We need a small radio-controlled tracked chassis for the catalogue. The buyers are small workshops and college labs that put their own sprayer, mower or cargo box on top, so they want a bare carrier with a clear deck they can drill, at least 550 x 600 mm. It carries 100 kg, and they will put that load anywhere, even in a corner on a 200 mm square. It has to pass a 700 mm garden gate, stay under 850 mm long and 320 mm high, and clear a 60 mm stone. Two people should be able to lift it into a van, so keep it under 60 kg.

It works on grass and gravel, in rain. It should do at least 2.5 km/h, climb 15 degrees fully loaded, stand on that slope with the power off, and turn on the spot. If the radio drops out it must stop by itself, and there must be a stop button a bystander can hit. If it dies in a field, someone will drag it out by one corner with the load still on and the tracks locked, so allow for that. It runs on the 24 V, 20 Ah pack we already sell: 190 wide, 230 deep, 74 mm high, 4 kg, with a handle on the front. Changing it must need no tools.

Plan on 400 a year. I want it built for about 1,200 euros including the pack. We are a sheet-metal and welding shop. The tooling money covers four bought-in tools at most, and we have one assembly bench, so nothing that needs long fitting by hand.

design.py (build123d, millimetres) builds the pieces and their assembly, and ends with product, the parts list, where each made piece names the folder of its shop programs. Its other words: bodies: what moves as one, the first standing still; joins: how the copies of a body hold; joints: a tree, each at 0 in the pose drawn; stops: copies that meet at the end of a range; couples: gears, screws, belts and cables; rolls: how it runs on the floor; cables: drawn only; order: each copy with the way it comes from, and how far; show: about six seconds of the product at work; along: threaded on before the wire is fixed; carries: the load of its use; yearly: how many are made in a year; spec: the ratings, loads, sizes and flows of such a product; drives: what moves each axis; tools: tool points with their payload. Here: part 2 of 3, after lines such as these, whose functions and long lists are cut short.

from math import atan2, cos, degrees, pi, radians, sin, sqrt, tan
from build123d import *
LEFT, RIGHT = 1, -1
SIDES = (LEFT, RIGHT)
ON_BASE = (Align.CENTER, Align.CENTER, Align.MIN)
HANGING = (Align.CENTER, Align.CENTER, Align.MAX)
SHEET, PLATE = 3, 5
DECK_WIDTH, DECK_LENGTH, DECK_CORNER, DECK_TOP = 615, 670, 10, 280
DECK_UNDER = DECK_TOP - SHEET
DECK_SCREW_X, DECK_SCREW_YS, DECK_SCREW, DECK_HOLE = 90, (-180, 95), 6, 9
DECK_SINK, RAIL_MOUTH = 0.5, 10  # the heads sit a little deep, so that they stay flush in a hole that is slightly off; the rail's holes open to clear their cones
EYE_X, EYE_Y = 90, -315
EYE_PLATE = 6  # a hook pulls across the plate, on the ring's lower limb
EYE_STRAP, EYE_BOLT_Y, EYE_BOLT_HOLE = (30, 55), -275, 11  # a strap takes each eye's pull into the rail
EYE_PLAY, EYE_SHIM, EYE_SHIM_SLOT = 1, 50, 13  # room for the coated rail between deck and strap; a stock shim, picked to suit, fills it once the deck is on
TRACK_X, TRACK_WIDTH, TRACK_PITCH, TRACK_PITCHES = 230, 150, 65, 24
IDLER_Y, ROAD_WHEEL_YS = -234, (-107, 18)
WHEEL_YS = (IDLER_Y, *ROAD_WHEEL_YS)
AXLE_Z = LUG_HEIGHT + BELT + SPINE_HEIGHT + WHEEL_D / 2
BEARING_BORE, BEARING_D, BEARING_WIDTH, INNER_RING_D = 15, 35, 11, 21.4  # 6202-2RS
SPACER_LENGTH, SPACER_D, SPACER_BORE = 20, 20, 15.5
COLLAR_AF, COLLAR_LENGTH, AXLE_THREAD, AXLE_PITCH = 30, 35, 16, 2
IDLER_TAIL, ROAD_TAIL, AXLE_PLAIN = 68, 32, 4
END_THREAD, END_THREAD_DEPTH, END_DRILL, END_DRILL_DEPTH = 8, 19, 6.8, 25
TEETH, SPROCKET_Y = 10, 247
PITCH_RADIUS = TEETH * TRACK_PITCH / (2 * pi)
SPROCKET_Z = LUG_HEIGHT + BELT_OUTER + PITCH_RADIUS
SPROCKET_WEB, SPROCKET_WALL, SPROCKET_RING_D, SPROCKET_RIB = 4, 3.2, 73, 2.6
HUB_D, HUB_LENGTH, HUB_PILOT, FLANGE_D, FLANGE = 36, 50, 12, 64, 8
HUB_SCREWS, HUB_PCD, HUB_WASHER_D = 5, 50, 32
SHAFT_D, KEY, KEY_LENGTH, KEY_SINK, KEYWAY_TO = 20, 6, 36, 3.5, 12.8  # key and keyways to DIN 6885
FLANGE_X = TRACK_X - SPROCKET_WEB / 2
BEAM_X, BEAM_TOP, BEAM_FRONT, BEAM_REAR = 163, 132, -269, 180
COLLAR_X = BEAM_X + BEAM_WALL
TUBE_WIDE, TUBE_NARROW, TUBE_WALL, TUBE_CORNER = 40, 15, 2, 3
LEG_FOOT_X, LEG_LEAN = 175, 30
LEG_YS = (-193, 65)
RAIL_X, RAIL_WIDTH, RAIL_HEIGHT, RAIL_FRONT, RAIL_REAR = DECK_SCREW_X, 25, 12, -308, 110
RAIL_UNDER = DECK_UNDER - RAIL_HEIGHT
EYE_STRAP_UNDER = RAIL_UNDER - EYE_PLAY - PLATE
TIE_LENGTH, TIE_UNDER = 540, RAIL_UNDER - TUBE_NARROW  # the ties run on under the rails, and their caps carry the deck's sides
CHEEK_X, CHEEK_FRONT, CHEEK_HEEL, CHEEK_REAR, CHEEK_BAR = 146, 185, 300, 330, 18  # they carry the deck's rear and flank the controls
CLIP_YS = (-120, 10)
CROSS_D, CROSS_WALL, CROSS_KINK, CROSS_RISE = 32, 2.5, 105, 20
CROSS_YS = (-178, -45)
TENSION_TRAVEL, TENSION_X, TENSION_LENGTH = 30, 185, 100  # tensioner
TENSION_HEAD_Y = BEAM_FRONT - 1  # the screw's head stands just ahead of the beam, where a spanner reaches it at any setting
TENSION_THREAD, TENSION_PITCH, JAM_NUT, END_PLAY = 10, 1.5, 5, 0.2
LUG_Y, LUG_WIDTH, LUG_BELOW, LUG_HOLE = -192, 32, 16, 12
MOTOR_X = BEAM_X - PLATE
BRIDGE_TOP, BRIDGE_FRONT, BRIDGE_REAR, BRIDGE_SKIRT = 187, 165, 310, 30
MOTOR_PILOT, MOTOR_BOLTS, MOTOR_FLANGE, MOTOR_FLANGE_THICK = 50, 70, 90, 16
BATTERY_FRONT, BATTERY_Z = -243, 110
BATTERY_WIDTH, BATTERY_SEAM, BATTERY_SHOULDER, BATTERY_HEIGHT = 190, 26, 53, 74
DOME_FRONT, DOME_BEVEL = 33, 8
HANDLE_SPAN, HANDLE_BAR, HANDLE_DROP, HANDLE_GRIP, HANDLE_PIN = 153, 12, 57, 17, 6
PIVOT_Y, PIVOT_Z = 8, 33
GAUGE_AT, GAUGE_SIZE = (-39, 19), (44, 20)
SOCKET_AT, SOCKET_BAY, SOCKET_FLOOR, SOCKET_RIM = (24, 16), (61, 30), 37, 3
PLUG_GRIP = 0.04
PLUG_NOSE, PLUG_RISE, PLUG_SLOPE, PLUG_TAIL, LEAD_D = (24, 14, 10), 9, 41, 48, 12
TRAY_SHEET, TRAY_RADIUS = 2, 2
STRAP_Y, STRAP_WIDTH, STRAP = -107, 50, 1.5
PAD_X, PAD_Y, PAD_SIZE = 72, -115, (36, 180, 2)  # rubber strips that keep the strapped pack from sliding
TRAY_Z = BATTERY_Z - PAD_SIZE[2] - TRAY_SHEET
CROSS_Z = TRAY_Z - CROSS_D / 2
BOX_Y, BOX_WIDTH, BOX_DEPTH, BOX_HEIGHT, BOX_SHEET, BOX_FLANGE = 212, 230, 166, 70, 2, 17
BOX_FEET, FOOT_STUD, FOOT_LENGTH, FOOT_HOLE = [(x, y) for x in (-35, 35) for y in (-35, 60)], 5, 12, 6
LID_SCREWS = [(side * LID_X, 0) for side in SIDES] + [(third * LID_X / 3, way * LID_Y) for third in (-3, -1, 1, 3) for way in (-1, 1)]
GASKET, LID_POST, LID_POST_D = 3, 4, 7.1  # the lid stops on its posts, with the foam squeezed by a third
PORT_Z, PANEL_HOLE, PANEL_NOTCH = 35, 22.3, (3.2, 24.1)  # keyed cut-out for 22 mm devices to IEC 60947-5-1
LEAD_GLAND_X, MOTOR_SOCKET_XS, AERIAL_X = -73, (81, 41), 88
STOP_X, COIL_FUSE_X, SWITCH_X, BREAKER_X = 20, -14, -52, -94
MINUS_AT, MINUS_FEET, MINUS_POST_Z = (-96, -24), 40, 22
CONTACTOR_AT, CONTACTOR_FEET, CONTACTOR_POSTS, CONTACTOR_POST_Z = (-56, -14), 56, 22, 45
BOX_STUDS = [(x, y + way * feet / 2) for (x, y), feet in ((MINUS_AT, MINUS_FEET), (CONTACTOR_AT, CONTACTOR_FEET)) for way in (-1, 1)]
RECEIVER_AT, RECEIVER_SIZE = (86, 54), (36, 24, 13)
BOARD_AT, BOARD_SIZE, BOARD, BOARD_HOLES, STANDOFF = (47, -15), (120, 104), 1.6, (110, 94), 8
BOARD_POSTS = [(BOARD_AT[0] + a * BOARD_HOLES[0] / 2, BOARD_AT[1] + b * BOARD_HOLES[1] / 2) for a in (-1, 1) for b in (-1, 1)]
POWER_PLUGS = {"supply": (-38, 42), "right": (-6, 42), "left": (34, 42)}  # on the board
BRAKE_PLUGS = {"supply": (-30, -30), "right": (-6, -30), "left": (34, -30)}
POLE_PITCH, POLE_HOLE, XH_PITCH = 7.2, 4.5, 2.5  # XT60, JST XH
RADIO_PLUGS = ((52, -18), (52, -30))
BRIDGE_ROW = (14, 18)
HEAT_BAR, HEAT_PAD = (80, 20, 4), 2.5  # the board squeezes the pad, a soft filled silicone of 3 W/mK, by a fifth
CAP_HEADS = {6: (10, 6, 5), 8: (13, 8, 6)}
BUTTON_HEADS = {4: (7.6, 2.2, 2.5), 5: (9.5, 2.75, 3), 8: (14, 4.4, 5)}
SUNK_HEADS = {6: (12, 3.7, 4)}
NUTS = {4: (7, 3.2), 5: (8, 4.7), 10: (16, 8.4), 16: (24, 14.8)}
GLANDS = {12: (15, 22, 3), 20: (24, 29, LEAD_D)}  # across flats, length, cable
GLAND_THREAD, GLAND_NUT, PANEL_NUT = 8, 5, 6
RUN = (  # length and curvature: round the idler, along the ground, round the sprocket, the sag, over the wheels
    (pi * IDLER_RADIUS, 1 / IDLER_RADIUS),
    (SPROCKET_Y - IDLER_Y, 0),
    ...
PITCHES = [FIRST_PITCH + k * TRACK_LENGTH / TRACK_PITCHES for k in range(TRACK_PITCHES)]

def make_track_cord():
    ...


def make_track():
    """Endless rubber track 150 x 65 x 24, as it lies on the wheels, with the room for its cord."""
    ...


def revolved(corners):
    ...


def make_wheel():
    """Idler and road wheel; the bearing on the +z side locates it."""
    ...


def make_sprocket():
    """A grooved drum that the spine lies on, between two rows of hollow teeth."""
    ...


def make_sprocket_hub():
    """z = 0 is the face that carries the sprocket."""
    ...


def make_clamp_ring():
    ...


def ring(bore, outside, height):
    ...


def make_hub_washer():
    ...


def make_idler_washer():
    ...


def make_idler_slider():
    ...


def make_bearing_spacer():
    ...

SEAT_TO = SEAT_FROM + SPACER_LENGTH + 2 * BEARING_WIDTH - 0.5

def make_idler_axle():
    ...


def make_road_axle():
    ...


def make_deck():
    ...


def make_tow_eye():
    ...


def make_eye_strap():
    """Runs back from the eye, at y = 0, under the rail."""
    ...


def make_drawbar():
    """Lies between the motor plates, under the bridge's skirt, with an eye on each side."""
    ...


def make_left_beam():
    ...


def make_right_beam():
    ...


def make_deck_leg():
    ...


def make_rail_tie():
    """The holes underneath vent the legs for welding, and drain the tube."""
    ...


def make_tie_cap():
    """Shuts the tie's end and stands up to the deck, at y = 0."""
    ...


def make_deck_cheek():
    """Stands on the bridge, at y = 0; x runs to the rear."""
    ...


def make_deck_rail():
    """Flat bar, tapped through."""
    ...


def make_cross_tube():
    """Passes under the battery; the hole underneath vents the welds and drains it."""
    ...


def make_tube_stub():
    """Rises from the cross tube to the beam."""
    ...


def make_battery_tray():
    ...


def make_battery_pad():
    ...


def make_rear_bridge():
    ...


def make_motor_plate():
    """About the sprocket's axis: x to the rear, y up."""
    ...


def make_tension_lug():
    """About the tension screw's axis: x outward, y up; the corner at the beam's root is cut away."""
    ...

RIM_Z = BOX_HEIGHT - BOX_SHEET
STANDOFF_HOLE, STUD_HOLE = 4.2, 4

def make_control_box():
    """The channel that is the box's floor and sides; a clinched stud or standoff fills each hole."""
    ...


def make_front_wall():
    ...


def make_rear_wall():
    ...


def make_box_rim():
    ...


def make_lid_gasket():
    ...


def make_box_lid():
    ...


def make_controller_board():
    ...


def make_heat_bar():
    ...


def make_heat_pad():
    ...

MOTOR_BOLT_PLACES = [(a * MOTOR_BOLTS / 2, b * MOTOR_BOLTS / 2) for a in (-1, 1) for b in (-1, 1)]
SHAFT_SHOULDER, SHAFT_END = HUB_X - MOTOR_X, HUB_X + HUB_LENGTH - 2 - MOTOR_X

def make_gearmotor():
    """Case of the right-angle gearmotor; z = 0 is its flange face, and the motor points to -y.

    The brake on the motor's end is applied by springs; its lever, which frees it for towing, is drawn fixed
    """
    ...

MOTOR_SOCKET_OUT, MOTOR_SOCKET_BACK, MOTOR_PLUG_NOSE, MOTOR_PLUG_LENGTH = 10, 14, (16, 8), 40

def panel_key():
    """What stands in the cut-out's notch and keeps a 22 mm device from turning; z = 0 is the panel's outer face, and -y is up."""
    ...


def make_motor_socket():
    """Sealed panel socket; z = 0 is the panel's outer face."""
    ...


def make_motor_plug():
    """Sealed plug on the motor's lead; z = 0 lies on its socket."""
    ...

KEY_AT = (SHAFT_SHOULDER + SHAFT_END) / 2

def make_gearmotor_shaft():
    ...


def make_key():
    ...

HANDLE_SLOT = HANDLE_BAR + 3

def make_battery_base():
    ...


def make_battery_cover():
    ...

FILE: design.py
def make_battery_handle():
    """About its pivot, hanging along -z; the grip has five finger hollows."""
    outside, inside = HANDLE_SPAN + HANDLE_BAR, HANDLE_SPAN - HANDLE_BAR
    with BuildPart() as handle:
        with BuildSketch(Plane.XZ):
            RectangleRounded(outside, 2 * HANDLE_DROP, 27)
            RectangleRounded(inside, 2 * (HANDLE_DROP - HANDLE_GRIP), 14, mode=Mode.SUBTRACT)
            split(bisect_by=Plane.XZ, keep=Keep.TOP)
        extrude(amount=HANDLE_BAR / 2, both=True)
        fillet([e for e in handle.edges() if abs(e.center().Y) > HANDLE_BAR / 2 - 0.1 and e.center().Z < -0.1], 2.5)
        with Locations(*[Location((k * 21, 0, HANDLE_GRIP - HANDLE_DROP + 9), (90, 0, 0)) for k in range(-2, 3)]):
            Cylinder(13, HANDLE_BAR, mode=Mode.SUBTRACT)
        for side in SIDES:
            with Locations(Location((side * HANDLE_SPAN / 2, 0, 0), (0, side * 90, 0))):
                Cylinder(HANDLE_BAR / 2 - 0.2, HANDLE_BAR - 0.4)
                Cylinder(HANDLE_PIN / 2, HANDLE_SLOT / 2 + 7.3, align=HANGING)
    return handle.part


def make_battery_gauge():
    with BuildPart() as gauge:
        Box(*GAUGE_SIZE, 5, align=ON_BASE)
        with Locations((0, 0, 5)):
            Box(GAUGE_SIZE[0] - 6, GAUGE_SIZE[1] - 6, 0.5, align=HANGING, mode=Mode.SUBTRACT)
    return gauge.part


def make_battery_socket():
    with BuildPart() as socket:
        with BuildSketch():
            RectangleRounded(SOCKET_BAY[0] - 4, SOCKET_BAY[1] - 4, 6)
        extrude(amount=SOCKET_RIM)
        Box(PLUG_NOSE[0] + 6, PLUG_NOSE[1] + 6, 9, align=HANGING)
        with Locations((0, 0, SOCKET_RIM)):
            Box(*PLUG_NOSE, align=HANGING, mode=Mode.SUBTRACT)
    return socket.part


PLUG_WAY = Vector(-cos(radians(PLUG_SLOPE)), 0, sin(radians(PLUG_SLOPE)))


def make_battery_plug():
    """Moulded elbow plug; z = 0 lies on the socket."""
    tail = Plane((0, 0, PLUG_RISE), z_dir=PLUG_WAY)
    with BuildPart() as plug:
        with BuildSketch():
            RectangleRounded(32, 22, 6)
        extrude(amount=24, taper=4)
        fillet(plug.edges().group_by(Axis.Z)[-1], 4)
        Box(PLUG_NOSE[0] + PLUG_GRIP, PLUG_NOSE[1] + PLUG_GRIP, PLUG_NOSE[2], align=HANGING)
        with Locations(tail):
            Cone(LEAD_D / 2 + 2.5, LEAD_D / 2 + 0.8, PLUG_TAIL, align=ON_BASE)
        with Locations(*[tail.offset(PLUG_TAIL - 2 - 6 * k) for k in range(4)]):
            Cylinder(LEAD_D / 2 + 2.6, 3)
    return plug.part


def make_battery_strap():
    """Cinch strap round the pack and the tray's floor; z = 0 is the pack's underside. Its ring and overlap are left off"""
    half, dome = BATTERY_WIDTH / 2, BATTERY_WIDTH / 2 - 3
    right = [(half, TRAY_Z - BATTERY_Z), (half, BATTERY_SHOULDER), (dome, BATTERY_HEIGHT - DOME_BEVEL), (dome - DOME_BEVEL, BATTERY_HEIGHT)]
    with BuildPart() as strap:
        with BuildSketch(Plane.XZ):
            inside = Polygon(*right, *[(-x, z) for x, z in reversed(right)], align=None)
            offset(amount=STRAP)
            add(inside, mode=Mode.SUBTRACT)
        extrude(amount=STRAP_WIDTH / 2, both=True)
    return strap.part


CLIP_LOOP = (RAIL_X + LEAD_GLAND_X, -25)


def make_cable_clip():
    """Hangs under the rail; its screw stands on the z axis."""
    x, z = CLIP_LOOP
    with BuildPart() as clip:
        with BuildSketch(Plane.XZ):
            Polygon((-7, 0), (-7, -2), (x - 8, -2), (x - 8, z), (x - 6, z), (x - 6, 0), align=None)
            with Locations((x, z)):
                Circle(LEAD_D / 2 + 2.2)
                Circle(LEAD_D / 2 + 0.2, mode=Mode.SUBTRACT)
        extrude(amount=6, both=True)
        Cylinder(5.3 / 2, 6, mode=Mode.SUBTRACT)
    return clip.part


STOP_TERMINALS, STOP_BACK, STOP_COLLAR, STOP_STROKE = 12, 42, 14, 5
SWITCH_POSTS, SWITCH_BACK, SWITCH_NECK = 22, 40, 14


def make_stop_switch():
    """z = 0 is the panel's outer face."""
    with BuildPart() as body:
        Cylinder(15, STOP_COLLAR, align=ON_BASE)
        Cylinder(22 / 2, STOP_BACK - 6, align=HANGING)
        add(panel_key())
        with GridLocations(STOP_TERMINALS, 0, 2, 1):
            Box(2, 6, STOP_BACK, align=HANGING)
        with Locations((0, 0, STOP_COLLAR)):
            Cylinder(8.05, 15 + STOP_STROKE, align=HANGING, mode=Mode.SUBTRACT)
            with Locations((0, 0, -10)):
                Cylinder(9.5, 5 + STOP_STROKE, align=HANGING, mode=Mode.SUBTRACT)
    return body.part


def make_stop_button():
    with BuildPart() as button:
        with Locations((0, 0, STOP_COLLAR + 8)):
            Cylinder(20, 16, align=ON_BASE)
        fillet(button.edges().sort_by(Axis.Z)[-1], 10)
        with Locations((0, 0, STOP_COLLAR - 15)):
            Cylinder(8, 24, align=ON_BASE)
            Cylinder(9.4, 5, align=ON_BASE)
    return button.part


def make_main_switch():
    """Battery isolator; z = 0 is the panel's outer face."""
    with BuildPart() as body:
        with BuildSketch(Plane.XY.offset(-BOX_SHEET)):
            RectangleRounded(40, 36, 8)
        extrude(amount=-(SWITCH_BACK - 14))
        add(panel_key())
        with Locations((0, 0, -BOX_SHEET)):
            Cylinder(22 / 2, SWITCH_NECK + BOX_SHEET, align=ON_BASE)
            with GridLocations(SWITCH_POSTS, 0, 2, 1):
                Cylinder(4, SWITCH_BACK - BOX_SHEET, align=HANGING)
        with Locations((0, 0, SWITCH_NECK)):
            Cylinder(5.05, 20, align=HANGING, mode=Mode.SUBTRACT)
        with Locations((0, 0, -2)):
            Cylinder(7, 4.1, mode=Mode.SUBTRACT)
    return body.part


def make_switch_knob():
    with BuildPart() as knob:
        with BuildSketch(Plane.XY.offset(SWITCH_NECK + 0.2)):
            SlotOverall(21, 8)
            Circle(8)
        extrude(amount=16)
        with Locations((0, 0, -4)):
            Cylinder(5, SWITCH_NECK + 5, align=ON_BASE)
            Cylinder(6.9, 4, align=ON_BASE)
    return knob.part


COIL_FUSE_TABS, COIL_FUSE_BACK = 7, 42


def make_coil_fuse():
    """Panel holder for a 5 x 20 fuse, which comes out from outside; z = 0 is the panel's outer face."""
    with BuildPart() as holder:
        Cylinder(15 / 2, 10, align=ON_BASE)
        chamfer(holder.edges().sort_by(Axis.Z)[-1], 1)
        Cylinder(12 / 2, COIL_FUSE_BACK - 8, align=HANGING)
        with GridLocations(COIL_FUSE_TABS, 0, 2, 1):
            Box(1, 4.8, COIL_FUSE_BACK, align=HANGING)
    return holder.part


def footed(feet, width):
    """The mounting foot of a unit that is held by two M4 studs."""
    with BuildPart(mode=Mode.PRIVATE) as foot:
        with BuildSketch():
            RectangleRounded(width, feet + 12, 4)
            with GridLocations(0, feet, 1, 2):
                Circle(4.5 / 2, mode=Mode.SUBTRACT)
        extrude(amount=3)
    return foot.part


BREAKER_TABS, BREAKER_BACK, BREAKER_NECK = 18, 44, 8


def make_main_breaker():
    """Push-to-reset breaker; z = 0 is the panel's outer face. Its button is hidden in the boot"""
    with BuildPart() as breaker:
        with Locations((0, 0, -BOX_SHEET)):
            Box(15, 30, BREAKER_BACK - 12, align=HANGING)
            Cylinder(12 / 2, BREAKER_NECK + BOX_SHEET, align=ON_BASE)
        with Locations((0, 0, -BREAKER_BACK)), GridLocations(0, BREAKER_TABS, 1, 2):
            Cylinder(3, 12, align=ON_BASE)
    return breaker.part


def make_breaker_boot():
    with BuildPart() as boot:
        Cylinder(7.5, 20, align=ON_BASE)
        fillet(boot.edges().sort_by(Axis.Z)[-1], 5)
        add(hexagon(17, 5))
        Cylinder(12 / 2, BREAKER_NECK + 4, align=ON_BASE, mode=Mode.SUBTRACT)
    return boot.part


def make_minus_post():
    with BuildPart() as post:
        add(footed(MINUS_FEET, 20))
        Cylinder(10, MINUS_POST_Z - 7, align=ON_BASE)
        Cylinder(5, MINUS_POST_Z + 3, align=ON_BASE)
    return post.part


COIL_TABS, COIL_TAB_X, COIL_TAB_Z = 18, 26, 28


def make_contactor():
    with BuildPart() as contactor:
        add(footed(CONTACTOR_FEET, 24))
        with BuildSketch():
            RectangleRounded(40, 40, 8)
        extrude(amount=CONTACTOR_POST_Z - 7)
        with GridLocations(0, CONTACTOR_POSTS, 1, 2):
            Cylinder(5, CONTACTOR_POST_Z + 3, align=ON_BASE)
        with Locations(*[(0, way * COIL_TABS / 2, COIL_TAB_Z) for way in (-1, 1)]):
            Box(COIL_TAB_X, 6.3, 2, align=(Align.MIN, Align.CENTER, Align.CENTER))
    return contactor.part


def make_receiver():
    with BuildPart() as receiver:
        with BuildSketch():
            RectangleRounded(*RECEIVER_SIZE[:2], 2)
        extrude(amount=RECEIVER_SIZE[2])
        chamfer(receiver.edges().group_by(Axis.Z)[-1], 1)
    return receiver.part


PLUG_SOCKET, PLUG_BODY = (15.8, 8.3, 12), 14


def xt60_outline(inset):
    with BuildSketch(mode=Mode.PRIVATE) as outline:
        Rectangle(PLUG_SOCKET[0] - 2 * inset, PLUG_SOCKET[1] - 2 * inset)
        chamfer(outline.vertices().group_by(Axis.X)[0], 2.5 - inset / 2)
    return outline.sketch


def make_power_socket():
    with BuildPart() as socket:
        extrude(xt60_outline(0), PLUG_SOCKET[2])
        extrude(Pos(0, 0, 4) * xt60_outline(1), PLUG_SOCKET[2], mode=Mode.SUBTRACT)
        with GridLocations(POLE_PITCH, 0, 2, 1):
            Cylinder(POLE_HOLE / 2 - 0.1, BOARD + 1.5, align=HANGING)
    return socket.part


def make_power_plug():
    with BuildPart() as plug:
        extrude(xt60_outline(0), PLUG_BODY)
        extrude(xt60_outline(1 - PLUG_GRIP / 2), 4 - PLUG_SOCKET[2])
    return plug.part


XH_SOCKET, XH_PLUG, XH_FLOOR = (4.9, 5.8, 7), (3.3, 4.2, 8), 2  # of one pin; each further pin adds a pitch


def make_xh_socket(pins):
    more = (pins - 1) * XH_PITCH
    with BuildPart() as socket:
        Box(XH_SOCKET[0] + more, *XH_SOCKET[1:], align=ON_BASE)
        with Locations((0, 0, XH_FLOOR)):
            Box(XH_PLUG[0] + more, *XH_PLUG[1:], align=ON_BASE, mode=Mode.SUBTRACT)
    return socket.part


def make_xh_plug(pins):
    with BuildPart() as plug:
        Box(XH_PLUG[0] + (pins - 1) * XH_PITCH + PLUG_GRIP, XH_PLUG[1] + PLUG_GRIP, XH_PLUG[2], align=ON_BASE)
    return plug.part


# ---------------------------------------------------------------- standard parts


def hexagon(across_flats, height):
    """A hexagon with its corners chamfered at both faces, standing on z = 0."""
    flat, corner = across_flats / 2, across_flats / sqrt(3) + 0.01
    bevel = (corner - flat) * 0.8
    with BuildPart(mode=Mode.PRIVATE) as part:
        with BuildSketch(Plane.XZ):
            Polygon((0, 0), (flat - 0.01, 0), (corner, bevel), (corner, height - bevel), (flat - 0.01, height), (0, height), align=None)
        revolve(axis=Axis.Z)
        with BuildSketch():
            RegularPolygon(flat, 6, major_radius=False)
        extrude(amount=height, mode=Mode.INTERSECT)
    return part.part


def shank(d, length):
    with BuildPart(mode=Mode.PRIVATE) as part:
        Cylinder(d / 2, length, align=HANGING)
        chamfer(part.edges().sort_by(Axis.Z)[0], min(0.6, 0.12 * d))
    return part.part


def make_socket_screw(d, length, button=False):
    head, height, key = (BUTTON_HEADS if button else CAP_HEADS)[d]
    with BuildPart() as screw:
        with BuildSketch(Plane.XZ):
            with BuildLine():
                if button:
                    Polyline((0.2 * head, height), (0, height), (0, 0), (head / 2, 0), (head / 2, 0.15 * height))
                    ThreePointArc((head / 2, 0.15 * height), (0.38 * head, 0.66 * height), (0.2 * head, height))
                else:
                    Polyline((0, 0), (head / 2, 0), (head / 2, 0.9 * height), (head / 2 - 0.1 * height, height), (0, height), close=True)
            make_face()
        revolve(axis=Axis.Z)
        add(shank(d, length))
        with BuildSketch(Plane.XY.offset(height)):
            RegularPolygon(key / 2, 6, major_radius=False)
        extrude(amount=-0.55 * height, mode=Mode.SUBTRACT)
    return screw.part


def make_countersunk_screw(d, length):
    """z = 0 is the top of the head, which counts in the length."""
    head, height, key = SUNK_HEADS[d]
    with BuildPart() as screw:
        add(revolved([(0, 0), (head / 2, 0), (head / 2, (head - d) / 2 - height), (d / 2, -height), (0, -height)]))
        add(Pos(0, 0, -height) * shank(d, length - height))
        with BuildSketch():
            RegularPolygon(key / 2, 6, major_radius=False)
        extrude(amount=-0.6 * height, mode=Mode.SUBTRACT)
    return screw.part


def make_m10_bolt(length):
    with BuildPart() as bolt:
        add(hexagon(16, 6.4))
        add(shank(10, length))
    return bolt.part


def make_board_screw():
    with BuildPart() as screw:
        Cylinder(5.6 / 2, 2.4, align=ON_BASE)
        fillet(screw.edges().sort_by(Axis.Z)[-1], 1.3)
        add(shank(3, 6))
        with Locations((0, 0, 2.4)):
            for turn in (0, 90):
                Box(3, 0.7, 1.4, rotation=(0, 0, turn), align=HANGING, mode=Mode.SUBTRACT)
    return screw.part


def make_nut(d, across_flats, height, collar=0):
    with BuildPart() as nut:
        add(hexagon(across_flats, height))
        if collar:
            with Locations((0, 0, height)):
                Cone(0.47 * across_flats, 0.4 * across_flats, collar, align=ON_BASE)
        Cylinder(d / 2, 2 * (height + collar), mode=Mode.SUBTRACT)
    return nut.part


def make_gland(d):
    flats, length, cable = GLANDS[d]
    with BuildPart() as gland:
        Cylinder(0.56 * flats, length - 5.5, align=ON_BASE)
        fillet(gland.edges().sort_by(Axis.Z)[-1], 3)
    with BuildPart() as whole:
        add(Pos(0, 0, 5.5) * gland.part)
        with BuildSketch():
            RegularPolygon(flats / 2, 6, major_radius=False)
        extrude(amount=3.5)
        Cylinder(0.4 * flats, 5.5, align=ON_BASE)
        Cylinder(d / 2, GLAND_THREAD, align=HANGING)
        Cylinder(cable / 2 + 0.1, 2 * length, mode=Mode.SUBTRACT)
    return whole.part


def make_clinch_stud(d, length):
    with BuildPart() as stud:
        Cylinder(d / 2, length, align=ON_BASE)
        chamfer(stud.edges().sort_by(Axis.Z)[-1], 0.12 * d)
    return stud.part


def make_eye_shim():
    """About its bolt; the slot opens to -y, the way it is pushed in."""
    with BuildPart() as shim:
        with BuildSketch():
            RectangleRounded(EYE_SHIM, EYE_SHIM, 5)
            with Locations((0, -EYE_SHIM / 2)):
                SlotCenterToCenter(EYE_SHIM, EYE_SHIM_SLOT, rotation=90, mode=Mode.SUBTRACT)
        extrude(amount=EYE_PLAY)
    return shim.part


def make_bearing_outer_ring():
    with BuildPart() as outer:
        add(ring(INNER_RING_D + 0.2, BEARING_D, BEARING_WIDTH))
        chamfer(outer.edges().filter_by(GeomType.CIRCLE).group_by(SortBy.RADIUS)[-1], 0.3)
    return outer.part


# ---------------------------------------------------------------- places


def across(side, x, y, z):
    """A place on that side whose z axis points outward."""
    return Location((side * x, y, z), (0, side * 90, 0))


def in_box(x, y, z=0):
    return Pos(x, BOX_Y + y, BRIDGE_TOP + z)


def on_wall(way, x):
    """On the outside of the box's front (-1) or rear (1) wall; z points out of the box."""
    return in_box(x, way * BOX_DEPTH / 2, PORT_Z) * Rot(-way * 90, 0, 0)


def motor_socket_at(x):
    return on_wall(-1, x) * Rot(0, 0, 180)


def on_board(x, y, z=0):
    return in_box(BOARD_AT[0] + x, BOARD_AT[1] + y, STANDOFF + BOARD + z)


def drive_axis(side, x):
    """On the sprocket's axis, turned so that a tooth stands between two drive lugs."""
    first = next(p for p in PITCHES if p > RUN[0][0] + RUN[1][0]) - RUN[0][0] - RUN[1][0]
    from_below = degrees(first / PITCH_RADIUS) + 180 / TEETH
    return across(side, x, SPROCKET_Y, SPROCKET_Z) * Rot(0, 0, from_below if side == LEFT else 180 - from_below)


def on_tensioner(side, y):
    """On the tension screw's axis; z points to the rear."""
    return Location((side * TENSION_X, y, AXLE_Z), (-90, 0, 0))


FLIP = Rot(180, 0, 0)
STATIONS = [(side, y) for side in SIDES for y in WHEEL_YS]
ROAD_STATIONS = [(side, y) for side in SIDES for y in ROAD_WHEEL_YS]
BEARING_XS = (TRACK_X - SPACER_LENGTH / 2 - BEARING_WIDTH, TRACK_X + SPACER_LENGTH / 2)
WASHER_X = BEARING_XS[1] + BEARING_WIDTH
DECK_SCREW_PLACES = [(side * DECK_SCREW_X, y) for side in SIDES for y in DECK_SCREW_YS]
HUB_SCREW_PLACES = [Rot(0, 0, k * 360 / HUB_SCREWS) * Pos(HUB_PCD / 2, 0, 0) for k in range(HUB_SCREWS)]
BATTERY = Pos(0, BATTERY_FRONT, BATTERY_Z)
PLUG = BATTERY * Pos(*SOCKET_AT, SOCKET_FLOOR + SOCKET_RIM)
INSIDE_WALL = Pos(0, 0, -BOX_SHEET) * FLIP
HEAT_AT = (BOARD_AT[0] + BRIDGE_ROW[0], BOARD_AT[1] + BRIDGE_ROW[1])
LID_Z = RIM_Z + LID_POST

if __name__ == "__main__":
    track, wheel, sprocket, hub, clamp_ring = make_track(), make_wheel(), make_sprocket(), make_sprocket_hub(), make_clamp_ring()
    eye, leg, rail, tie, cross_tube = make_tow_eye(), make_deck_leg(), make_deck_rail(), make_rail_tie(), make_cross_tube()
    cord, stub, battery_pad, motor_plug = make_track_cord(), make_tube_stub(), make_battery_pad(), make_motor_plug()
    radio_socket, radio_plug, brake_socket, brake_plug = make_xh_socket(3), make_xh_plug(3), make_xh_socket(2), make_xh_plug(2)
    tie_cap, cheek, eye_strap, slider, motor_socket = make_tie_cap(), make_deck_cheek(), make_eye_strap(), make_idler_slider(), make_motor_socket()
    motor_plate, tension_lug, idler_axle, road_axle = make_motor_plate(), make_tension_lug(), make_idler_axle(), make_road_axle()
    spacer, idler_washer, hub_washer = make_bearing_spacer(), make_idler_washer(), make_hub_washer()
    gearmotor, shaft, key, clip = make_gearmotor(), make_gearmotor_shaft(), make_key(), make_cable_clip()
    inner_ring, outer_ring = ring(BEARING_BORE, INNER_RING_D, BEARING_WIDTH), make_bearing_outer_ring()
    end_screw, end_washer = make_socket_screw(8, 20, button=True), ring(8.4, 21, 4)
    motor_screw, hub_screw = make_socket_screw(8, 20), make_socket_screw(6, 16)
    lid_screw, clip_screw = make_socket_screw(4, 6, button=True), make_socket_screw(5, 10, button=True)
    idler_nut, axle_nut, axle_washer = make_nut(16, *NUTS[16]), make_nut(16, *NUTS[16], collar=4.8), ring(17, 30, 3)
    tension_screw, jam_nut, keeper_nut = make_m10_bolt(TENSION_LENGTH), make_nut(TENSION_THREAD, 16, JAM_NUT), make_nut(TENSION_THREAD, *NUTS[10], collar=3)
    eye_bolt, eye_washer, eye_shim, deck_screw = make_m10_bolt(16), ring(10.5, 20, 2), make_eye_shim(), make_countersunk_screw(DECK_SCREW, 12)
    box_nut, unit_nut, panel_nut = make_nut(5, *NUTS[5], collar=1.5), make_nut(4, *NUTS[4], collar=1.8), make_nut(22, 27, PANEL_NUT)
    clinch_stud, foot_stud = make_clinch_stud(STUD_HOLE, 12), make_clinch_stud(FOOT_STUD, FOOT_LENGTH)
    lid_post, standoff, board_screw = ring(4, LID_POST_D, LID_POST), ring(3, STANDOFF_HOLE, STANDOFF), make_board_screw()
    power_socket, power_plug = make_power_socket(), make_power_plug()

    assembly = Compound(children=[
        Plane((BEAM_X, 0, BEAM_TOP), (0, -1, 0), (1, 0, 0)).location * make_left_beam(),  # Left beam-1
        Plane((-BEAM_X, 0, BEAM_TOP), (0, 1, 0), (-1, 0, 0)).location * make_right_beam(),  # Right beam-1
        *[Location((0, y, CROSS_Z), (90, 0, 0)) * cross_tube for y in CROSS_YS],  # Cross tube
        *[Location((side * CROSS_KINK, y, CROSS_Z), (0, 0, 90 - side * 90)) * Rot(90, 0, CROSS_RISE) * stub for side in SIDES for y in CROSS_YS],  # Tube stub
        Pos(0, 0, TRAY_Z) * make_battery_tray(),  # Battery tray-1
        *[Pos(side * PAD_X, PAD_Y, TRAY_Z + TRAY_SHEET) * battery_pad for side in SIDES],  # Battery pad
        *[Location((side * LEG_FOOT_X, y, BEAM_TOP), (0, 0, 90 - side * 90)) * Rot(0, -LEG_LEAN, 0) * leg for side in SIDES for y in LEG_YS],  # Deck leg
        *[Pos(side * RAIL_X, 0, DECK_UNDER - RAIL_HEIGHT / 2) * rail for side in SIDES],  # Deck rail
        *[across(LEFT, 0, y, RAIL_UNDER - TUBE_NARROW / 2) * tie for y in LEG_YS],  # Rail tie
        *[Plane((side * TIE_LENGTH / 2, y, DECK_UNDER), (0, side, 0), (side, 0, 0)).location * tie_cap for side in SIDES for y in LEG_YS],  # Tie cap
        *[Plane((side * (MOTOR_X + PLATE / 2) - PLATE / 2, SPROCKET_Y, SPROCKET_Z), (0, 1, 0), (1, 0, 0)).location * motor_plate for side in SIDES],  # Motor plate
        Pos(0, 0, BRIDGE_TOP - SHEET) * make_rear_bridge(),  # Rear bridge-1
        Pos(0, 0, BRIDGE_TOP - BRIDGE_SKIRT - EYE_PLATE) * make_drawbar(),  # Drawbar-1
        *[Plane((side * CHEEK_X - SHEET / 2, 0, BRIDGE_TOP), (0, 1, 0), (1, 0, 0)).location * cheek for side in SIDES],  # Deck cheek
        *[Plane((side * TENSION_X, LUG_Y + PLATE / 2 + side * PLATE / 2, AXLE_Z), (side, 0, 0), (0, -side, 0)).location * tension_lug for side in SIDES],  # Tension lug
        Pos(0, 0, DECK_UNDER) * make_deck(),  # Deck-1
        *[Location((side * EYE_X, EYE_Y, DECK_UNDER), (90, 0, 0)) * eye for side in SIDES],  # Tow eye
        *[Pos(side * EYE_X, EYE_Y, EYE_STRAP_UNDER) * eye_strap for side in SIDES],  # Eye strap
        *[Location((side * EYE_X, EYE_BOLT_Y, RAIL_UNDER - EYE_PLAY), (0, 0, -side * 90)) * eye_shim for side in SIDES],  # Eye shim
        *[Pos(side * EYE_X, EYE_BOLT_Y, EYE_STRAP_UNDER) * FLIP * eye_washer for side in SIDES],  # Eye washer
        *[Pos(side * EYE_X, EYE_BOLT_Y, EYE_STRAP_UNDER - 2) * FLIP * eye_bolt for side in SIDES],  # Eye bolt
        *[Pos(x, y, DECK_TOP - DECK_SINK) * deck_screw for x, y in DECK_SCREW_PLACES],  # Deck screw
        *[Pos(side * TRACK_X, 0, 0) * track for side in SIDES],  # Track
        *[Pos(side * TRACK_X, 0, 0) * cord for side in SIDES],  # Track cord
        *[across(side, COLLAR_X, IDLER_Y, AXLE_Z) * idler_axle for side in SIDES],  # Idler axle
        *[across(side, COLLAR_X, IDLER_Y, AXLE_Z) * slider for side in SIDES],  # Idler slider
        *[across(side, BEAM_X, IDLER_Y, AXLE_Z) * FLIP * idler_washer for side in SIDES],  # Idler washer
        *[across(side, BEAM_X - SHEET, IDLER_Y, AXLE_Z) * FLIP * idler_nut for side in SIDES],  # Idler nut
        *[on_tensioner(side, TENSION_HEAD_Y) * FLIP * tension_screw for side in SIDES],  # Tension screw
        *[on_tensioner(side, LUG_Y - END_PLAY - k * JAM_NUT) * jam_nut for side in SIDES for k in (1, 2)],  # Jam nut
        *[on_tensioner(side, LUG_Y + PLATE + END_PLAY) * keeper_nut for side in SIDES],  # Keeper nut
        *[across(side, COLLAR_X, y, AXLE_Z) * road_axle for side, y in ROAD_STATIONS],  # Road axle
        *[across(side, BEAM_X, y, AXLE_Z) * FLIP * axle_washer for side, y in ROAD_STATIONS],  # Axle washer
        *[across(side, BEAM_X - 3, y, AXLE_Z) * FLIP * axle_nut for side, y in ROAD_STATIONS],  # Axle nut
        *[across(side, TRACK_X, y, AXLE_Z) * Rot(0, 0, -50) * wheel for side, y in STATIONS],  # Wheel
        *[across(side, x, y, AXLE_Z) * inner_ring for side, y in STATIONS for x in BEARING_XS],  # Bearing inner ring
        *[across(side, x, y, AXLE_Z) * outer_ring for side, y in STATIONS for x in BEARING_XS],  # Bearing outer ring
        *[across(side, TRACK_X - SPACER_LENGTH / 2, y, AXLE_Z) * spacer for side, y in STATIONS],  # Bearing spacer
        *[across(side, WASHER_X, y, AXLE_Z) * end_washer for side, y in STATIONS],  # Wheel washer
        *[across(side, WASHER_X + 4, y, AXLE_Z) * end_screw for side, y in STATIONS],  # Wheel screw
        *[across(side, MOTOR_X, SPROCKET_Y, SPROCKET_Z) * gearmotor for side in SIDES],  # Gearmotor
        *[drive_axis(side, MOTOR_X) * shaft for side in SIDES],  # Gearmotor shaft
        *[across(side, BEAM_X, SPROCKET_Y, SPROCKET_Z) * Pos(x, y, 0) * motor_screw for side in SIDES for x, y in MOTOR_BOLT_PLACES],  # Motor screw
        *[drive_axis(side, MOTOR_X + KEY_AT) * Pos(SHAFT_D / 2 - KEY_SINK, 0, 0) * key for side in SIDES],  # Key
        *[drive_axis(side, FLANGE_X) * hub for side in SIDES],  # Sprocket hub
        *[drive_axis(side, TRACK_X) * sprocket for side in SIDES],  # Sprocket
        *[drive_axis(side, FLANGE_X + SPROCKET_WEB) * clamp_ring for side in SIDES],  # Clamp ring
        *[drive_axis(side, FLANGE_X + SPROCKET_WEB + SHEET) * place * hub_screw for side in SIDES for place in HUB_SCREW_PLACES],  # Sprocket screw
        *[drive_axis(side, FLANGE_X + HUB_PILOT) * hub_washer for side in SIDES],  # Hub washer
        *[drive_axis(side, FLANGE_X + HUB_PILOT + PLATE) * end_screw for side in SIDES],  # Hub screw
        BATTERY * make_battery_base(),  # Battery base-1
        BATTERY * make_battery_cover(),  # Battery cover-1
        BATTERY * Pos(0, PIVOT_Y, PIVOT_Z) * make_battery_handle(),  # Battery handle-1
        BATTERY * Pos(*GAUGE_AT, BATTERY_SHOULDER - 4) * make_battery_gauge(),  # Battery gauge-1
        BATTERY * Pos(*SOCKET_AT, SOCKET_FLOOR) * make_battery_socket(),  # Battery socket-1
        PLUG * make_battery_plug(),  # Battery plug-1
        Pos(0, STRAP_Y, BATTERY_Z) * make_battery_strap(),  # Battery strap-1
        *[Pos(-RAIL_X, y, RAIL_UNDER) * clip for y in CLIP_YS],  # Cable clip
        *[Pos(-RAIL_X, y, RAIL_UNDER - 2) * FLIP * clip_screw for y in CLIP_YS],  # Clip screw
        in_box(0, 0) * make_control_box(),  # Control box-1
        in_box(0, BOX_SHEET - BOX_DEPTH / 2) * Rot(90, 0, 0) * make_front_wall(),  # Front wall-1
        in_box(0, BOX_DEPTH / 2) * Rot(90, 0, 0) * make_rear_wall(),  # Rear wall-1
        in_box(0, 0, RIM_Z) * make_box_rim(),  # Box rim-1
        *[in_box(x, y, BOX_SHEET) * FLIP * foot_stud for x, y in BOX_FEET],  # Foot stud
        *[in_box(x, y, -SHEET) * FLIP * box_nut for x, y in BOX_FEET],  # Box nut
        *[in_box(x, y, RIM_Z) * lid_post for x, y in LID_SCREWS],  # Lid post
        in_box(0, 0, BOX_HEIGHT) * make_lid_gasket(),  # Lid gasket-1
        in_box(0, 0, LID_Z) * make_box_lid(),  # Box lid-1
        *[in_box(x, y, LID_Z + BOX_SHEET) * lid_screw for x, y in LID_SCREWS],  # Lid screw
        *[in_box(x, y) * standoff for x, y in BOARD_POSTS],  # Standoff
        in_box(*HEAT_AT, BOX_SHEET) * make_heat_bar(),  # Heat bar-1
        in_box(*HEAT_AT, BOX_SHEET + HEAT_BAR[2]) * make_heat_pad(),  # Heat pad-1
        on_board(0, 0, -BOARD) * make_controller_board(),  # Controller board-1
        *[in_box(x, y, STANDOFF + BOARD) * board_screw for x, y in BOARD_POSTS],  # Board screw
        *[on_board(x, y) * power_socket for x, y in POWER_PLUGS.values()],  # Power socket
        *[on_board(x, y, PLUG_SOCKET[2]) * power_plug for x, y in POWER_PLUGS.values()],  # Power plug
        *[on_board(x, y) * radio_socket for x, y in RADIO_PLUGS],  # Radio socket
        *[on_board(x, y, XH_FLOOR) * radio_plug for x, y in RADIO_PLUGS],  # Radio plug
        *[on_board(x, y) * brake_socket for x, y in BRAKE_PLUGS.values()],  # Brake socket
        *[on_board(x, y, XH_FLOOR) * brake_plug for x, y in BRAKE_PLUGS.values()],  # Brake plug
        *[in_box(x, y) * clinch_stud for x, y in BOX_STUDS],  # Clinch stud
        in_box(*MINUS_AT, BOX_SHEET) * make_minus_post(),  # Minus post-1
        in_box(*CONTACTOR_AT, BOX_SHEET) * make_contactor(),  # Contactor-1
        *[in_box(x, y, BOX_SHEET + 3) * unit_nut for x, y in BOX_STUDS],  # Stud nut
        in_box(*RECEIVER_AT, BOX_SHEET) * make_receiver(),  # Receiver-1
        on_wall(1, STOP_X) * make_stop_switch(),  # Stop switch-1
        on_wall(1, STOP_X) * make_stop_button(),  # Stop button-1
        on_wall(1, SWITCH_X) * make_main_switch(),  # Main switch-1
        on_wall(1, SWITCH_X) * make_switch_knob(),  # Switch knob-1
        on_wall(1, BREAKER_X) * make_main_breaker(),  # Main breaker-1
        on_wall(1, BREAKER_X) * make_breaker_boot(),  # Breaker boot-1
        on_wall(1, COIL_FUSE_X) * make_coil_fuse(),  # Coil fuse-1
        on_wall(1, COIL_FUSE_X) * INSIDE_WALL * make_nut(12, 17, GLAND_NUT),  # Coil fuse nut-1
        on_wall(1, STOP_X) * INSIDE_WALL * panel_nut,  # Panel nut-1
        on_wall(1, SWITCH_X) * panel_nut,  # Panel nut-2
        on_wall(-1, LEAD_GLAND_X) * make_gland(20),  # Lead gland-1
        on_wall(-1, LEAD_GLAND_X) * INSIDE_WALL * make_nut(20, 26, GLAND_NUT),  # Lead gland nut-1
        *[motor_socket_at(x) * motor_socket for x in MOTOR_SOCKET_XS],  # Motor socket
        *[motor_socket_at(x) * Pos(0, 0, MOTOR_SOCKET_OUT) * motor_plug for x in MOTOR_SOCKET_XS],  # Motor plug

        *[on_wall(-1, x) * INSIDE_WALL * panel_nut for x in MOTOR_SOCKET_XS],  # Socket nut
        on_wall(1, AERIAL_X) * make_gland(12),  # Aerial gland-1
        on_wall(1, AERIAL_X) * INSIDE_WALL * make_nut(12, 17, GLAND_NUT),  # Aerial gland nut-1
    ])


# ---------------------------------------------------------------- the product

STEEL, YELLOW, BLUE_GREY = "mild steel S235", "#f5a80a paint", "#3a4b5a paint"
GEARMOTOR = "right-angle gear motor, brushed 24 V 350 W, 23.2:1, 75 rpm, with spring-applied brake 24 V 8 W 2 N m, hand release and lead"
PACK = "portable lithium battery pack 24 V 20 Ah with 60 A protection board and thermistor"
STOP = "sealed emergency stop button 22 mm, latching, normally closed, 24 V 3 A"
ISOLATOR = "sealed battery isolator main switch 24 V 100 A"
RATED_TORQUE, PEAK_TORQUE, SPROCKET_RPM, PAYLOAD = 35, 55, 75, 100
NAMES = {LEFT: "left", RIGHT: "right"}
WHEEL_NAMES = ("idler", "front wheel", "rear wheel")


def made(name, material, finish):
    return {name: {"folder": name.lower().replace(" ", "_"), "material": material, "finish": finish}}


def thread(male, d, pitch, start, end):
    return {"male": male, "d": d, "pitch": pitch, "from": list(start), "to": list(end)}


def fine_nut(name, d, height):
    return {"bought": name, "material": "PA6", "finish": "black plastic", "threads": [thread(False, d, 1.5, (0, 0, 0), (0, 0, height))]}


def copies(name, first, last=None):
    return [f"{name}-{k}" for k in range(first, (last or first) + 1)]


def share(name, index, count):
    """The index-th set, from 0, of so many copies."""
    return copies(name, index * count + 1, (index + 1) * count)


def put(names, way, travel, **more):
    return {"put": [names] if isinstance(names, str) else names, "from": list(way), "travel": travel, **more}


def point(place, x=0, y=0, z=0):
    return [round(v, 1) for v in (place * Pos(x, y, z)).position]


UP, DOWN, FRONT, REAR = (0, 0, 1), (0, 0, -1), (0, -1, 0), (0, 1, 0)

pieces = {
    **made("Deck", STEEL, BLUE_GREY), **made("Tow eye", "structural steel S355", BLUE_GREY),
    **made("Drawbar", "structural steel S355", YELLOW),
    **made("Left beam", STEEL, YELLOW), **made("Right beam", STEEL, YELLOW), **made("Cross tube", STEEL, YELLOW),
    **made("Battery tray", STEEL, YELLOW), **made("Deck leg", STEEL, YELLOW), **made("Deck rail", STEEL, YELLOW),
    **made("Rail tie", STEEL, YELLOW), **made("Motor plate", STEEL, YELLOW), **made("Rear bridge", STEEL, YELLOW),
    **made("Tension lug", STEEL, YELLOW), **made("Tube stub", STEEL, YELLOW), **made("Tie cap", STEEL, YELLOW),
    **made("Deck cheek", STEEL, YELLOW), **made("Eye strap", STEEL, BLUE_GREY), **made("Idler slider", STEEL, "blackened steel"),
    **made("Track", "rubber NR", "black rubber"),
    **made("Wheel", "PA6-GF30", "black plastic"), **made("Sprocket", "PA6-GF30", "black plastic"),
    **made("Idler axle", "steel C45", "blackened steel"), **made("Road axle", "steel C45", "blackened steel"),
    **made("Idler washer", STEEL, "blackened steel"), **made("Bearing spacer", STEEL, "zinc steel"),
    **made("Sprocket hub", "steel C45", "blackened steel"), **made("Clamp ring", STEEL, "blackened steel"),
    **made("Hub washer", STEEL, "blackened steel"),
    **made("Control box", "aluminium 5052-H32", "aluminium"), **made("Box lid", "aluminium 5052-H32", "aluminium"),
    **made("Front wall", "aluminium 5052-H32", "aluminium"), **made("Rear wall", "aluminium 5052-H32", "aluminium"),
    **made("Box rim", "aluminium 5052-H32", "aluminium"), **made("Battery pad", "rubber EPDM", "black rubber"),
    **made("Lid gasket", "foam", "black rubber"), **made("Controller board", "FR4", "green plastic"),
    **made("Heat bar", "aluminium 6061-T6", "aluminium"), **made("Heat pad", "silicone", "grey rubber"),
    "Track cord": {"bought": "endless aramid cord ply 140 x 1, 1560 long, dipped for rubber", "material": "fabric", "finish": "black fabric", "grams": 240},
    "Gearmotor": {"bought": GEARMOTOR, "material": "aluminium A380", "finish": "dark grey paint", "grams": 4300,
                  "threads": [thread(False, 8, 1.25, (x, y, 0), (x, y, -MOTOR_FLANGE_THICK)) for x, y in MOTOR_BOLT_PLACES]},
    "Gearmotor shaft": {"bought": GEARMOTOR, "material": "steel C45", "finish": "steel", "grams": 600,
                        "threads": [thread(False, 8, 1.25, (0, 0, SHAFT_END), (0, 0, SHAFT_END - END_THREAD_DEPTH))]},
    "Key": {"bought": "parallel key DIN 6885 A 6 x 6 x 36", "material": "steel C45", "finish": "steel", "grams": 10},
    "Bearing inner ring": {"bought": "BEARING 6202"}, "Bearing outer ring": {"bought": "BEARING 6202", "finish": "blackened steel"},
    "Battery base": {"bought": PACK, "material": "ABS", "finish": "#0a46d2 plastic", "grams": 1500},
    "Battery cover": {"bought": PACK, "material": "ABS", "finish": "#78c832 plastic", "grams": 2400},
    "Battery handle": {"bought": PACK, "material": "ABS", "finish": "#0a46d2 plastic", "grams": 40},
    "Battery gauge": {"bought": PACK, "material": "PC", "finish": "black plastic", "grams": 10},
    "Battery socket": {"bought": PACK, "material": "PA6", "finish": "black plastic", "grams": 20},
    "Battery plug": {"bought": "moulded two-pole battery plug 24 V 60 A on its lead", "material": "PVC", "finish": "#f04614 plastic", "grams": 45},
    "Battery strap": {"bought": "hook-and-loop cinch strap 50 x 700", "material": "fabric", "finish": "black fabric", "grams": 35},
    "Cable clip": {"bought": "screw-on cable clip for 12 mm", "material": "PA6", "finish": "black plastic", "grams": 2},
    "Main breaker": {"bought": "panel circuit breaker 50 A 32 V, a thermal fuse that is pushed to reset", "material": "PA6-GF30 V0", "finish": "black plastic", "grams": 30,
                     "threads": [thread(True, 12, 1.5, (0, 0, -BOX_SHEET), (0, 0, BREAKER_NECK))]},
    "Breaker boot": {**fine_nut("sealing boot with nut M12 x 1.5", 12, BREAKER_NECK + 4), "grams": 4},
    "Minus post": {"bought": "insulated terminal post M6, 100 A", "material": "PA6-GF30 V0", "finish": "black plastic", "grams": 20},
    "Coil fuse": {"bought": "sealed panel fuse holder 5 x 20 with 2 A fuse", "material": "PA6-GF30 V0", "finish": "black plastic", "grams": 8, "threads": [thread(True, 12, 1.5, (0, 0, 0), (0, 0, -12))]},
    "Coil fuse nut": fine_nut("panel nut M12 x 1.5", 12, GLAND_NUT),
    "Motor plug": {"bought": "sealed four-pole cable plug 24 V 35 A, keyed and latching", "material": "PA6", "finish": "black plastic", "grams": 30},
    "Motor socket": {"bought": "sealed four-pole panel socket M22, 24 V 35 A, keyed", "material": "PA6", "finish": "black plastic", "grams": 15,
                     "threads": [thread(True, 22, 1.5, (0, 0, -BOX_SHEET), (0, 0, -MOTOR_SOCKET_BACK))]},
    "Contactor": {"bought": "DC contactor 80 A, coil 24 V 3 W with suppressor diode", "material": "PBT-GF30 V0", "finish": "black plastic", "grams": 180},
    "Receiver": {"bought": "radio receiver 2.4 GHz, 5 V 30 mA, with failsafe", "material": "ABS", "finish": "dark grey plastic", "grams": 9},
    "Stop switch": {"bought": STOP, "material": "PA6", "finish": "yellow plastic", "grams": 30, "threads": [thread(True, 22, 1.5, (0, 0, 0), (0, 0, -STOP_BACK + 6))]},
    "Stop button": {"bought": STOP, "material": "PA6", "finish": "red plastic", "grams": 12},
    "Main switch": {"bought": ISOLATOR, "material": "PA6-GF30", "finish": "black plastic", "grams": 90, "threads": [thread(True, 22, 1.5, (0, 0, -BOX_SHEET), (0, 0, SWITCH_NECK))]},
    "Switch knob": {"bought": ISOLATOR, "material": "PA6", "finish": "red plastic", "grams": 8},
    "Power socket": {"bought": "XT60 board socket 60 A, keyed", "material": "PA6", "finish": "yellow plastic", "grams": 4},
    "Power plug": {"bought": "XT60 cable plug 60 A, keyed", "material": "PA6", "finish": "yellow plastic", "grams": 4},
    "Radio socket": {"bought": "JST XH board socket, 3 pins, keyed", "material": "PA6", "finish": "white plastic", "grams": 0.4},
    "Radio plug": {"bought": "JST XH cable plug, 3 pins, keyed", "material": "PA6", "finish": "white plastic", "grams": 0.3},
    "Brake socket": {"bought": "JST XH board socket, 2 pins, keyed", "material": "PA6", "finish": "white plastic", "grams": 0.3},
    "Brake plug": {"bought": "JST XH cable plug, 2 pins, keyed", "material": "PA6", "finish": "white plastic", "grams": 0.2},
    "Panel nut": fine_nut("panel nut M22 x 1.5", 22, PANEL_NUT), "Socket nut": fine_nut("panel nut M22 x 1.5", 22, PANEL_NUT),
    "Lead gland": {"bought": "cable gland M20 x 1.5", "material": "PA6", "finish": "black plastic", "threads": [thread(True, 20, 1.5, (0, 0, 0), (0, 0, -GLAND_THREAD))]},
    "Lead gland nut": fine_nut("gland lock nut M20 x 1.5", 20, GLAND_NUT),
    "Aerial gland": {"bought": "GLAND M12"}, "Aerial gland nut": fine_nut("gland lock nut M12 x 1.5", 12, GLAND_NUT),
    "Deck screw": {"bought": "ISO10642 M6x12", "finish": "zinc steel"},
    "Eye bolt": {"bought": "ISO4017 M10x16", "finish": "zinc steel"}, "Eye washer": {"bought": "ISO7089 M10", "finish": "zinc steel"},
    "Eye shim": {"bought": f"pre-cut slotted shim {EYE_SHIM} x {EYE_SHIM} x {EYE_PLAY}, slot {EYE_SHIM_SLOT}", "material": "stainless steel 304", "finish": "steel"},
    "Idler nut": {"bought": "ISO4032 M16", "finish": "blackened steel"},
    "Axle nut": {"bought": "ISO7040 M16"}, "Axle washer": {"bought": "ISO7089 M16"},
    "Tension screw": {"bought": f"ISO4017 M10x{TENSION_LENGTH}", "finish": "blackened steel"}, "Jam nut": {"bought": "ISO4035 M10"}, "Keeper nut": {"bought": "ISO7040 M10"},
    "Wheel washer": {"bought": "heavy washer DIN 7349 8.4 x 21 x 4", "material": STEEL, "finish": "zinc steel"},
    "Wheel screw": {"bought": "ISO7380 M8x20", "finish": "zinc steel"}, "Hub screw": {"bought": "ISO7380 M8x20", "finish": "zinc steel"},
    "Motor screw": {"bought": "ISO4762 M8x20"}, "Sprocket screw": {"bought": "ISO4762 M6x16"}, "Clip screw": {"bought": "ISO7380 M5x10"},
    "Foot stud": {"bought": f"STUD M{FOOT_STUD}x{FOOT_LENGTH}"}, "Box nut": {"bought": "ISO7040 M5"},
    "Lid screw": {"bought": "ISO7380 M4x6"}, "Lid post": {"bought": f"STANDOFF M4x{LID_POST}"},
    "Standoff": {"bought": f"STANDOFF M3x{STANDOFF}"}, "Board screw": {"bought": "ISO7045 M3x6"},
    "Clinch stud": {"bought": "STUD M4x12"}, "Stud nut": {"bought": "ISO10511 M4"},
}
pieces["Idler axle"]["threads"] = [
    thread(True, AXLE_THREAD, AXLE_PITCH, (0, 0, -IDLER_TAIL), (0, 0, -AXLE_PLAIN)),
    thread(False, END_THREAD, 1.25, (0, 0, SEAT_TO), (0, 0, SEAT_TO - END_THREAD_DEPTH)),
    thread(False, TENSION_THREAD, TENSION_PITCH, (0, COLLAR_AF / 2, TENSION_X - COLLAR_X), (0, -COLLAR_AF / 2, TENSION_X - COLLAR_X)),
]

SOCKETS, PLUGS = (copies(f"Power {part}", 1, 3) + copies(f"Radio {part}", 1, 2) + copies(f"Brake {part}", 1, 3) for part in ("socket", "plug"))
BOX_WALLS, LID_POSTS = ["Front wall-1", "Rear wall-1"], copies("Lid post", 1, len(LID_SCREWS))

# The frame is MIG welded in a jig that pins the axle holes and the rails' tapped holes; the box is TIG welded tight all round.
# The legs are welded all round before the stubs go in. The rails are welded to the ties along their sides only, clear of the threads.
# Eye bolts, idler nuts and the deck, wheel, hub, sprocket, motor, clip and board screws go in with removable thread-locking compound.
joins = [
    *[[tie, rail, "weld"] for tie in copies("Rail tie", 1, 2) for rail in copies("Deck rail", 1, 2)],
    *[["Battery tray-1", tube, "weld"] for tube in copies("Cross tube", 1, 2)],
    *[[f"Tow eye-{n}", part, "weld"] for n in (1, 2) for part in ("Deck-1", f"Eye strap-{n}")],
    *[["Drawbar-1", part, "weld"] for part in ("Rear bridge-1", *copies("Motor plate", 1, 2))],
    *[[wall, part, "weld"] for wall in BOX_WALLS for part in ("Control box-1", "Box rim-1")], ["Box rim-1", "Control box-1", "weld"],
    *[[track, cord, "overmould"] for track, cord in zip(copies("Track", 1, 2), copies("Track cord", 1, 2))],
    # These are clinched: the sheet flows into a groove under a flush head. Drawn as plain pins in their holes
    *[[part, "Control box-1", "press"] for part in copies("Foot stud", 1, 4) + copies("Standoff", 1, 4) + copies("Clinch stud", 1, 4)],
    *[[post, "Box rim-1", "press"] for post in LID_POSTS],
    *[[socket, "Controller board-1", "solder"] for socket in SOCKETS],
    # Plugs hold by their spring contacts, the motors' by a latch too, and all pull out by hand
    *[[plug, socket, "press"] for plug, socket in zip(PLUGS + copies("Motor plug", 1, 2), SOCKETS + copies("Motor socket", 1, 2))],
    ["Battery plug-1", "Battery socket-1", "press"],
    ["Heat bar-1", "Control box-1", "glue"],
    # These four stick on by their own adhesive face, the receiver by foam tape that isn't drawn
    ["Heat pad-1", "Heat bar-1", "glue"], ["Receiver-1", "Control box-1", "glue"], *[[pad, "Battery tray-1", "glue"] for pad in copies("Battery pad", 1, 2)],
    ["Battery strap-1", "Battery cover-1", "tie"],
    # The pack is one bought unit, which its maker screws together round the cells
    *[[f"Battery {part}-1", "Battery cover-1", "glue"] for part in ("base", "gauge", "socket")],
]
bodies = {"frame": ["Deck-1"], "handle": ["Battery handle-1"], "stop button": ["Stop button-1"], "main switch": ["Switch knob-1"]}
joints = [
    {"name": "handle", "type": "hinge", "on": "frame", "moves": "handle", "at": point(BATTERY, 0, PIVOT_Y, PIVOT_Z), "axis": [-1, 0, 0], "range": [0, 90], "holds_by": "hand"},
    # The button latches when pushed, and a twist, which isn't drawn, lets it spring out
    {"name": "stop button", "type": "slide", "on": "frame", "moves": "stop button", "at": point(on_wall(1, STOP_X)), "axis": [0, -1, 0], "range": [0, STOP_STROKE], "holds_by": ["Stop button-1", "Stop switch-1"]},
    {"name": "main switch", "type": "hinge", "on": "frame", "moves": "main switch", "at": point(on_wall(1, SWITCH_X)), "axis": [0, 1, 0], "range": [0, 90], "holds_by": ["Switch knob-1", "Main switch-1"]},
]
stops, couples, drives, gear_steps = [], [], [], []

for i, side in enumerate(SIDES):
    name, n, outward, inward = NAMES[side], i + 1, (side, 0, 0), (-side, 0, 0)
    beam = f"{name.capitalize()} beam-1"
    joins += [[part, beam, "weld"] for part in (*share("Tube stub", i, 2), *share("Deck leg", i, 2), f"Motor plate-{n}", f"Tension lug-{n}")]
    joins += [[stub, tube, "weld"] for stub, tube in zip(share("Tube stub", i, 2), copies("Cross tube", 1, 2))]
    joins += [[part, tie, "weld"] for name_of in ("Deck leg", "Tie cap") for part, tie in zip(share(name_of, i, 2), copies("Rail tie", 1, 2))]
    joins += [["Rear bridge-1", f"{part}-{n}", "weld"] for part in ("Motor plate", "Deck cheek")] + [[f"Idler slider-{n}", f"Idler axle-{n}", "press"]]

    bodies[f"{name} drive"] = [f"{part}-{n}" for part in ("Gearmotor shaft", "Key", "Sprocket hub", "Sprocket", "Clamp ring", "Hub washer", "Hub screw")] + share("Sprocket screw", i, HUB_SCREWS)
    joints.append({"name": f"{name} drive", "type": "hinge", "on": "frame", "moves": f"{name} drive", "at": [side * TRACK_X, SPROCKET_Y, SPROCKET_Z], "axis": [1, 0, 0]})
    drives.append({"joint": f"{name} drive", "by": [f"Gearmotor-{n}", f"Gearmotor shaft-{n}"], "rated": RATED_TORQUE, "peak": PEAK_TORQUE, "speed": 6 * SPROCKET_RPM, "brake": True})

    idler = 3 * i
    bodies[f"{name} tensioner"] = [f"{part}-{n}" for part in ("Idler axle", "Idler slider", "Idler washer", "Idler nut")] + share("Bearing inner ring", idler, 2) + [f"{part}-{idler + 1}" for part in ("Bearing spacer", "Wheel washer", "Wheel screw")]
    # The idler nut is slackened for this move and clamps the axle after it; it is drawn as riding with the axle
    joints.append({"name": f"{name} tension", "type": "slide", "on": "frame", "moves": f"{name} tensioner", "at": [side * COLLAR_X, IDLER_Y, AXLE_Z], "axis": [0, -1, 0],
                   "range": [-TENSION_TRAVEL / 2, TENSION_TRAVEL / 2], "holds_by": [f"Idler washer-{n}", beam]})
    stops += [{"joint": f"{name} tension", "at": end * TENSION_TRAVEL / 2, "between": [f"Idler axle-{n}", beam]} for end in (-1, 1)]
    turns = TENSION_TRAVEL / 2 / TENSION_PITCH * 360
    bodies[f"{name} tension screw"] = [f"Tension screw-{n}", *share("Jam nut", i, 2), f"Keeper nut-{n}"]
    joints.append({"name": f"{name} tension screw", "type": "hinge", "on": "frame", "moves": f"{name} tension screw", "at": [side * TENSION_X, LUG_Y, AXLE_Z], "axis": [0, 1, 0], "range": [-turns, turns]})
    couples.append({"follows": f"{name} tension", "drive": f"{name} tension screw", "ratio": TENSION_PITCH / 360, "between": [f"Idler axle-{n}", f"Tension screw-{n}"]})

    gear_steps += [
        {"group": f"{name} idler axle", "steps": [{"put": [f"Idler axle-{n}"]}, put(f"Idler slider-{n}", inward, 80)]}, put(f"@{name} idler axle", outward, 85),
        {"put": [f"Idler washer-{n}"], "path": [[-side * 64, 0, 0], [0, -60, 0]]},
        {"put": [f"Idler nut-{n}"], "path": [[-side * 64, 0, 0], [0, -60, 0]]},
        put(f"Jam nut-{2 * i + 1}", DOWN, 40), put(f"Jam nut-{2 * i + 2}", DOWN, 40), put(f"Tension screw-{n}", FRONT, TENSION_LENGTH + 10), put(f"Keeper nut-{n}", REAR, 25),
        put(share("Road axle", i, 2), outward, 45), put(share("Axle washer", i, 2), inward, 33), put(share("Axle nut", i, 2), inward, 30),
    ]
    for j, y in enumerate(WHEEL_YS):
        k, wheel_name = 3 * i + j, f"{name} {WHEEL_NAMES[j]}"
        inner, outer = share("Bearing inner ring", k, 2), share("Bearing outer ring", k, 2)
        bodies[wheel_name] = [f"Wheel-{k + 1}", *outer]
        joins += [[bearing, f"Wheel-{k + 1}", "press"] for bearing in outer]
        joints.append({"name": wheel_name, "type": "hinge", "on": "frame" if j else f"{name} tensioner", "moves": wheel_name, "at": [side * TRACK_X, y, AXLE_Z], "axis": [1, 0, 0]})
        # The track is drawn at rest; in use its lugs travel with the teeth, and turn an idler 1.2 and a road wheel 1.9 times as fast as the sprocket
        couples.append({"follows": wheel_name, "drive": f"{name} drive", "between": [f"Wheel-{k + 1}", f"Sprocket-{n}"], "belt": f"Track-{n}"})
        gear_steps.append({"group": wheel_name, "steps": [{"put": [f"Wheel-{k + 1}"]}, put([inner[1], outer[1]], outward, 25), put(f"Bearing spacer-{k + 1}", inward, 45), put([inner[0], outer[0]], inward, 25)]})
    gear_steps += [
        {"put": [f"Gearmotor-{n}", f"Gearmotor shaft-{n}"], "path": [[-side * (SHAFT_END + 2), 0, 0], [0, 0, -130]]},
        put(share("Motor screw", i, 4), outward, 30),
        put(f"Key-{n}", (drive_axis(side, 0) * Pos(1, 0, 0)).position - drive_axis(side, 0).position, 15),
        {"group": f"{name} sprocket", "steps": [{"put": [f"Sprocket hub-{n}"]}, put(f"Sprocket-{n}", outward, 45), put(f"Clamp ring-{n}", outward, 30), put(share("Sprocket screw", i, HUB_SCREWS), outward, 40)]},
        {"group": f"{name} track", "steps": [{"put": [f"Track cord-{n}"]}, {"put": [f"Track-{n}"], "in_place": "poured"}]},
        # Wheels and sprocket are laid into the slack track and go onto their shafts with it, so that it needn't stretch over them.
        {"group": f"{name} running gear", "steps": [{"put": [f"@{name} {part}" for part in (*WHEEL_NAMES, "sprocket")]}, {"put": [f"@{name} track"], "in_place": "wound"}]},
        put(f"@{name} running gear", outward, TRACK_WIDTH + 10),
        put(share("Wheel washer", i, 3), outward, 20), put(share("Wheel screw", i, 3), outward, 30), put(f"Hub washer-{n}", outward, 25), put(f"Hub screw-{n}", outward, 40),
    ]
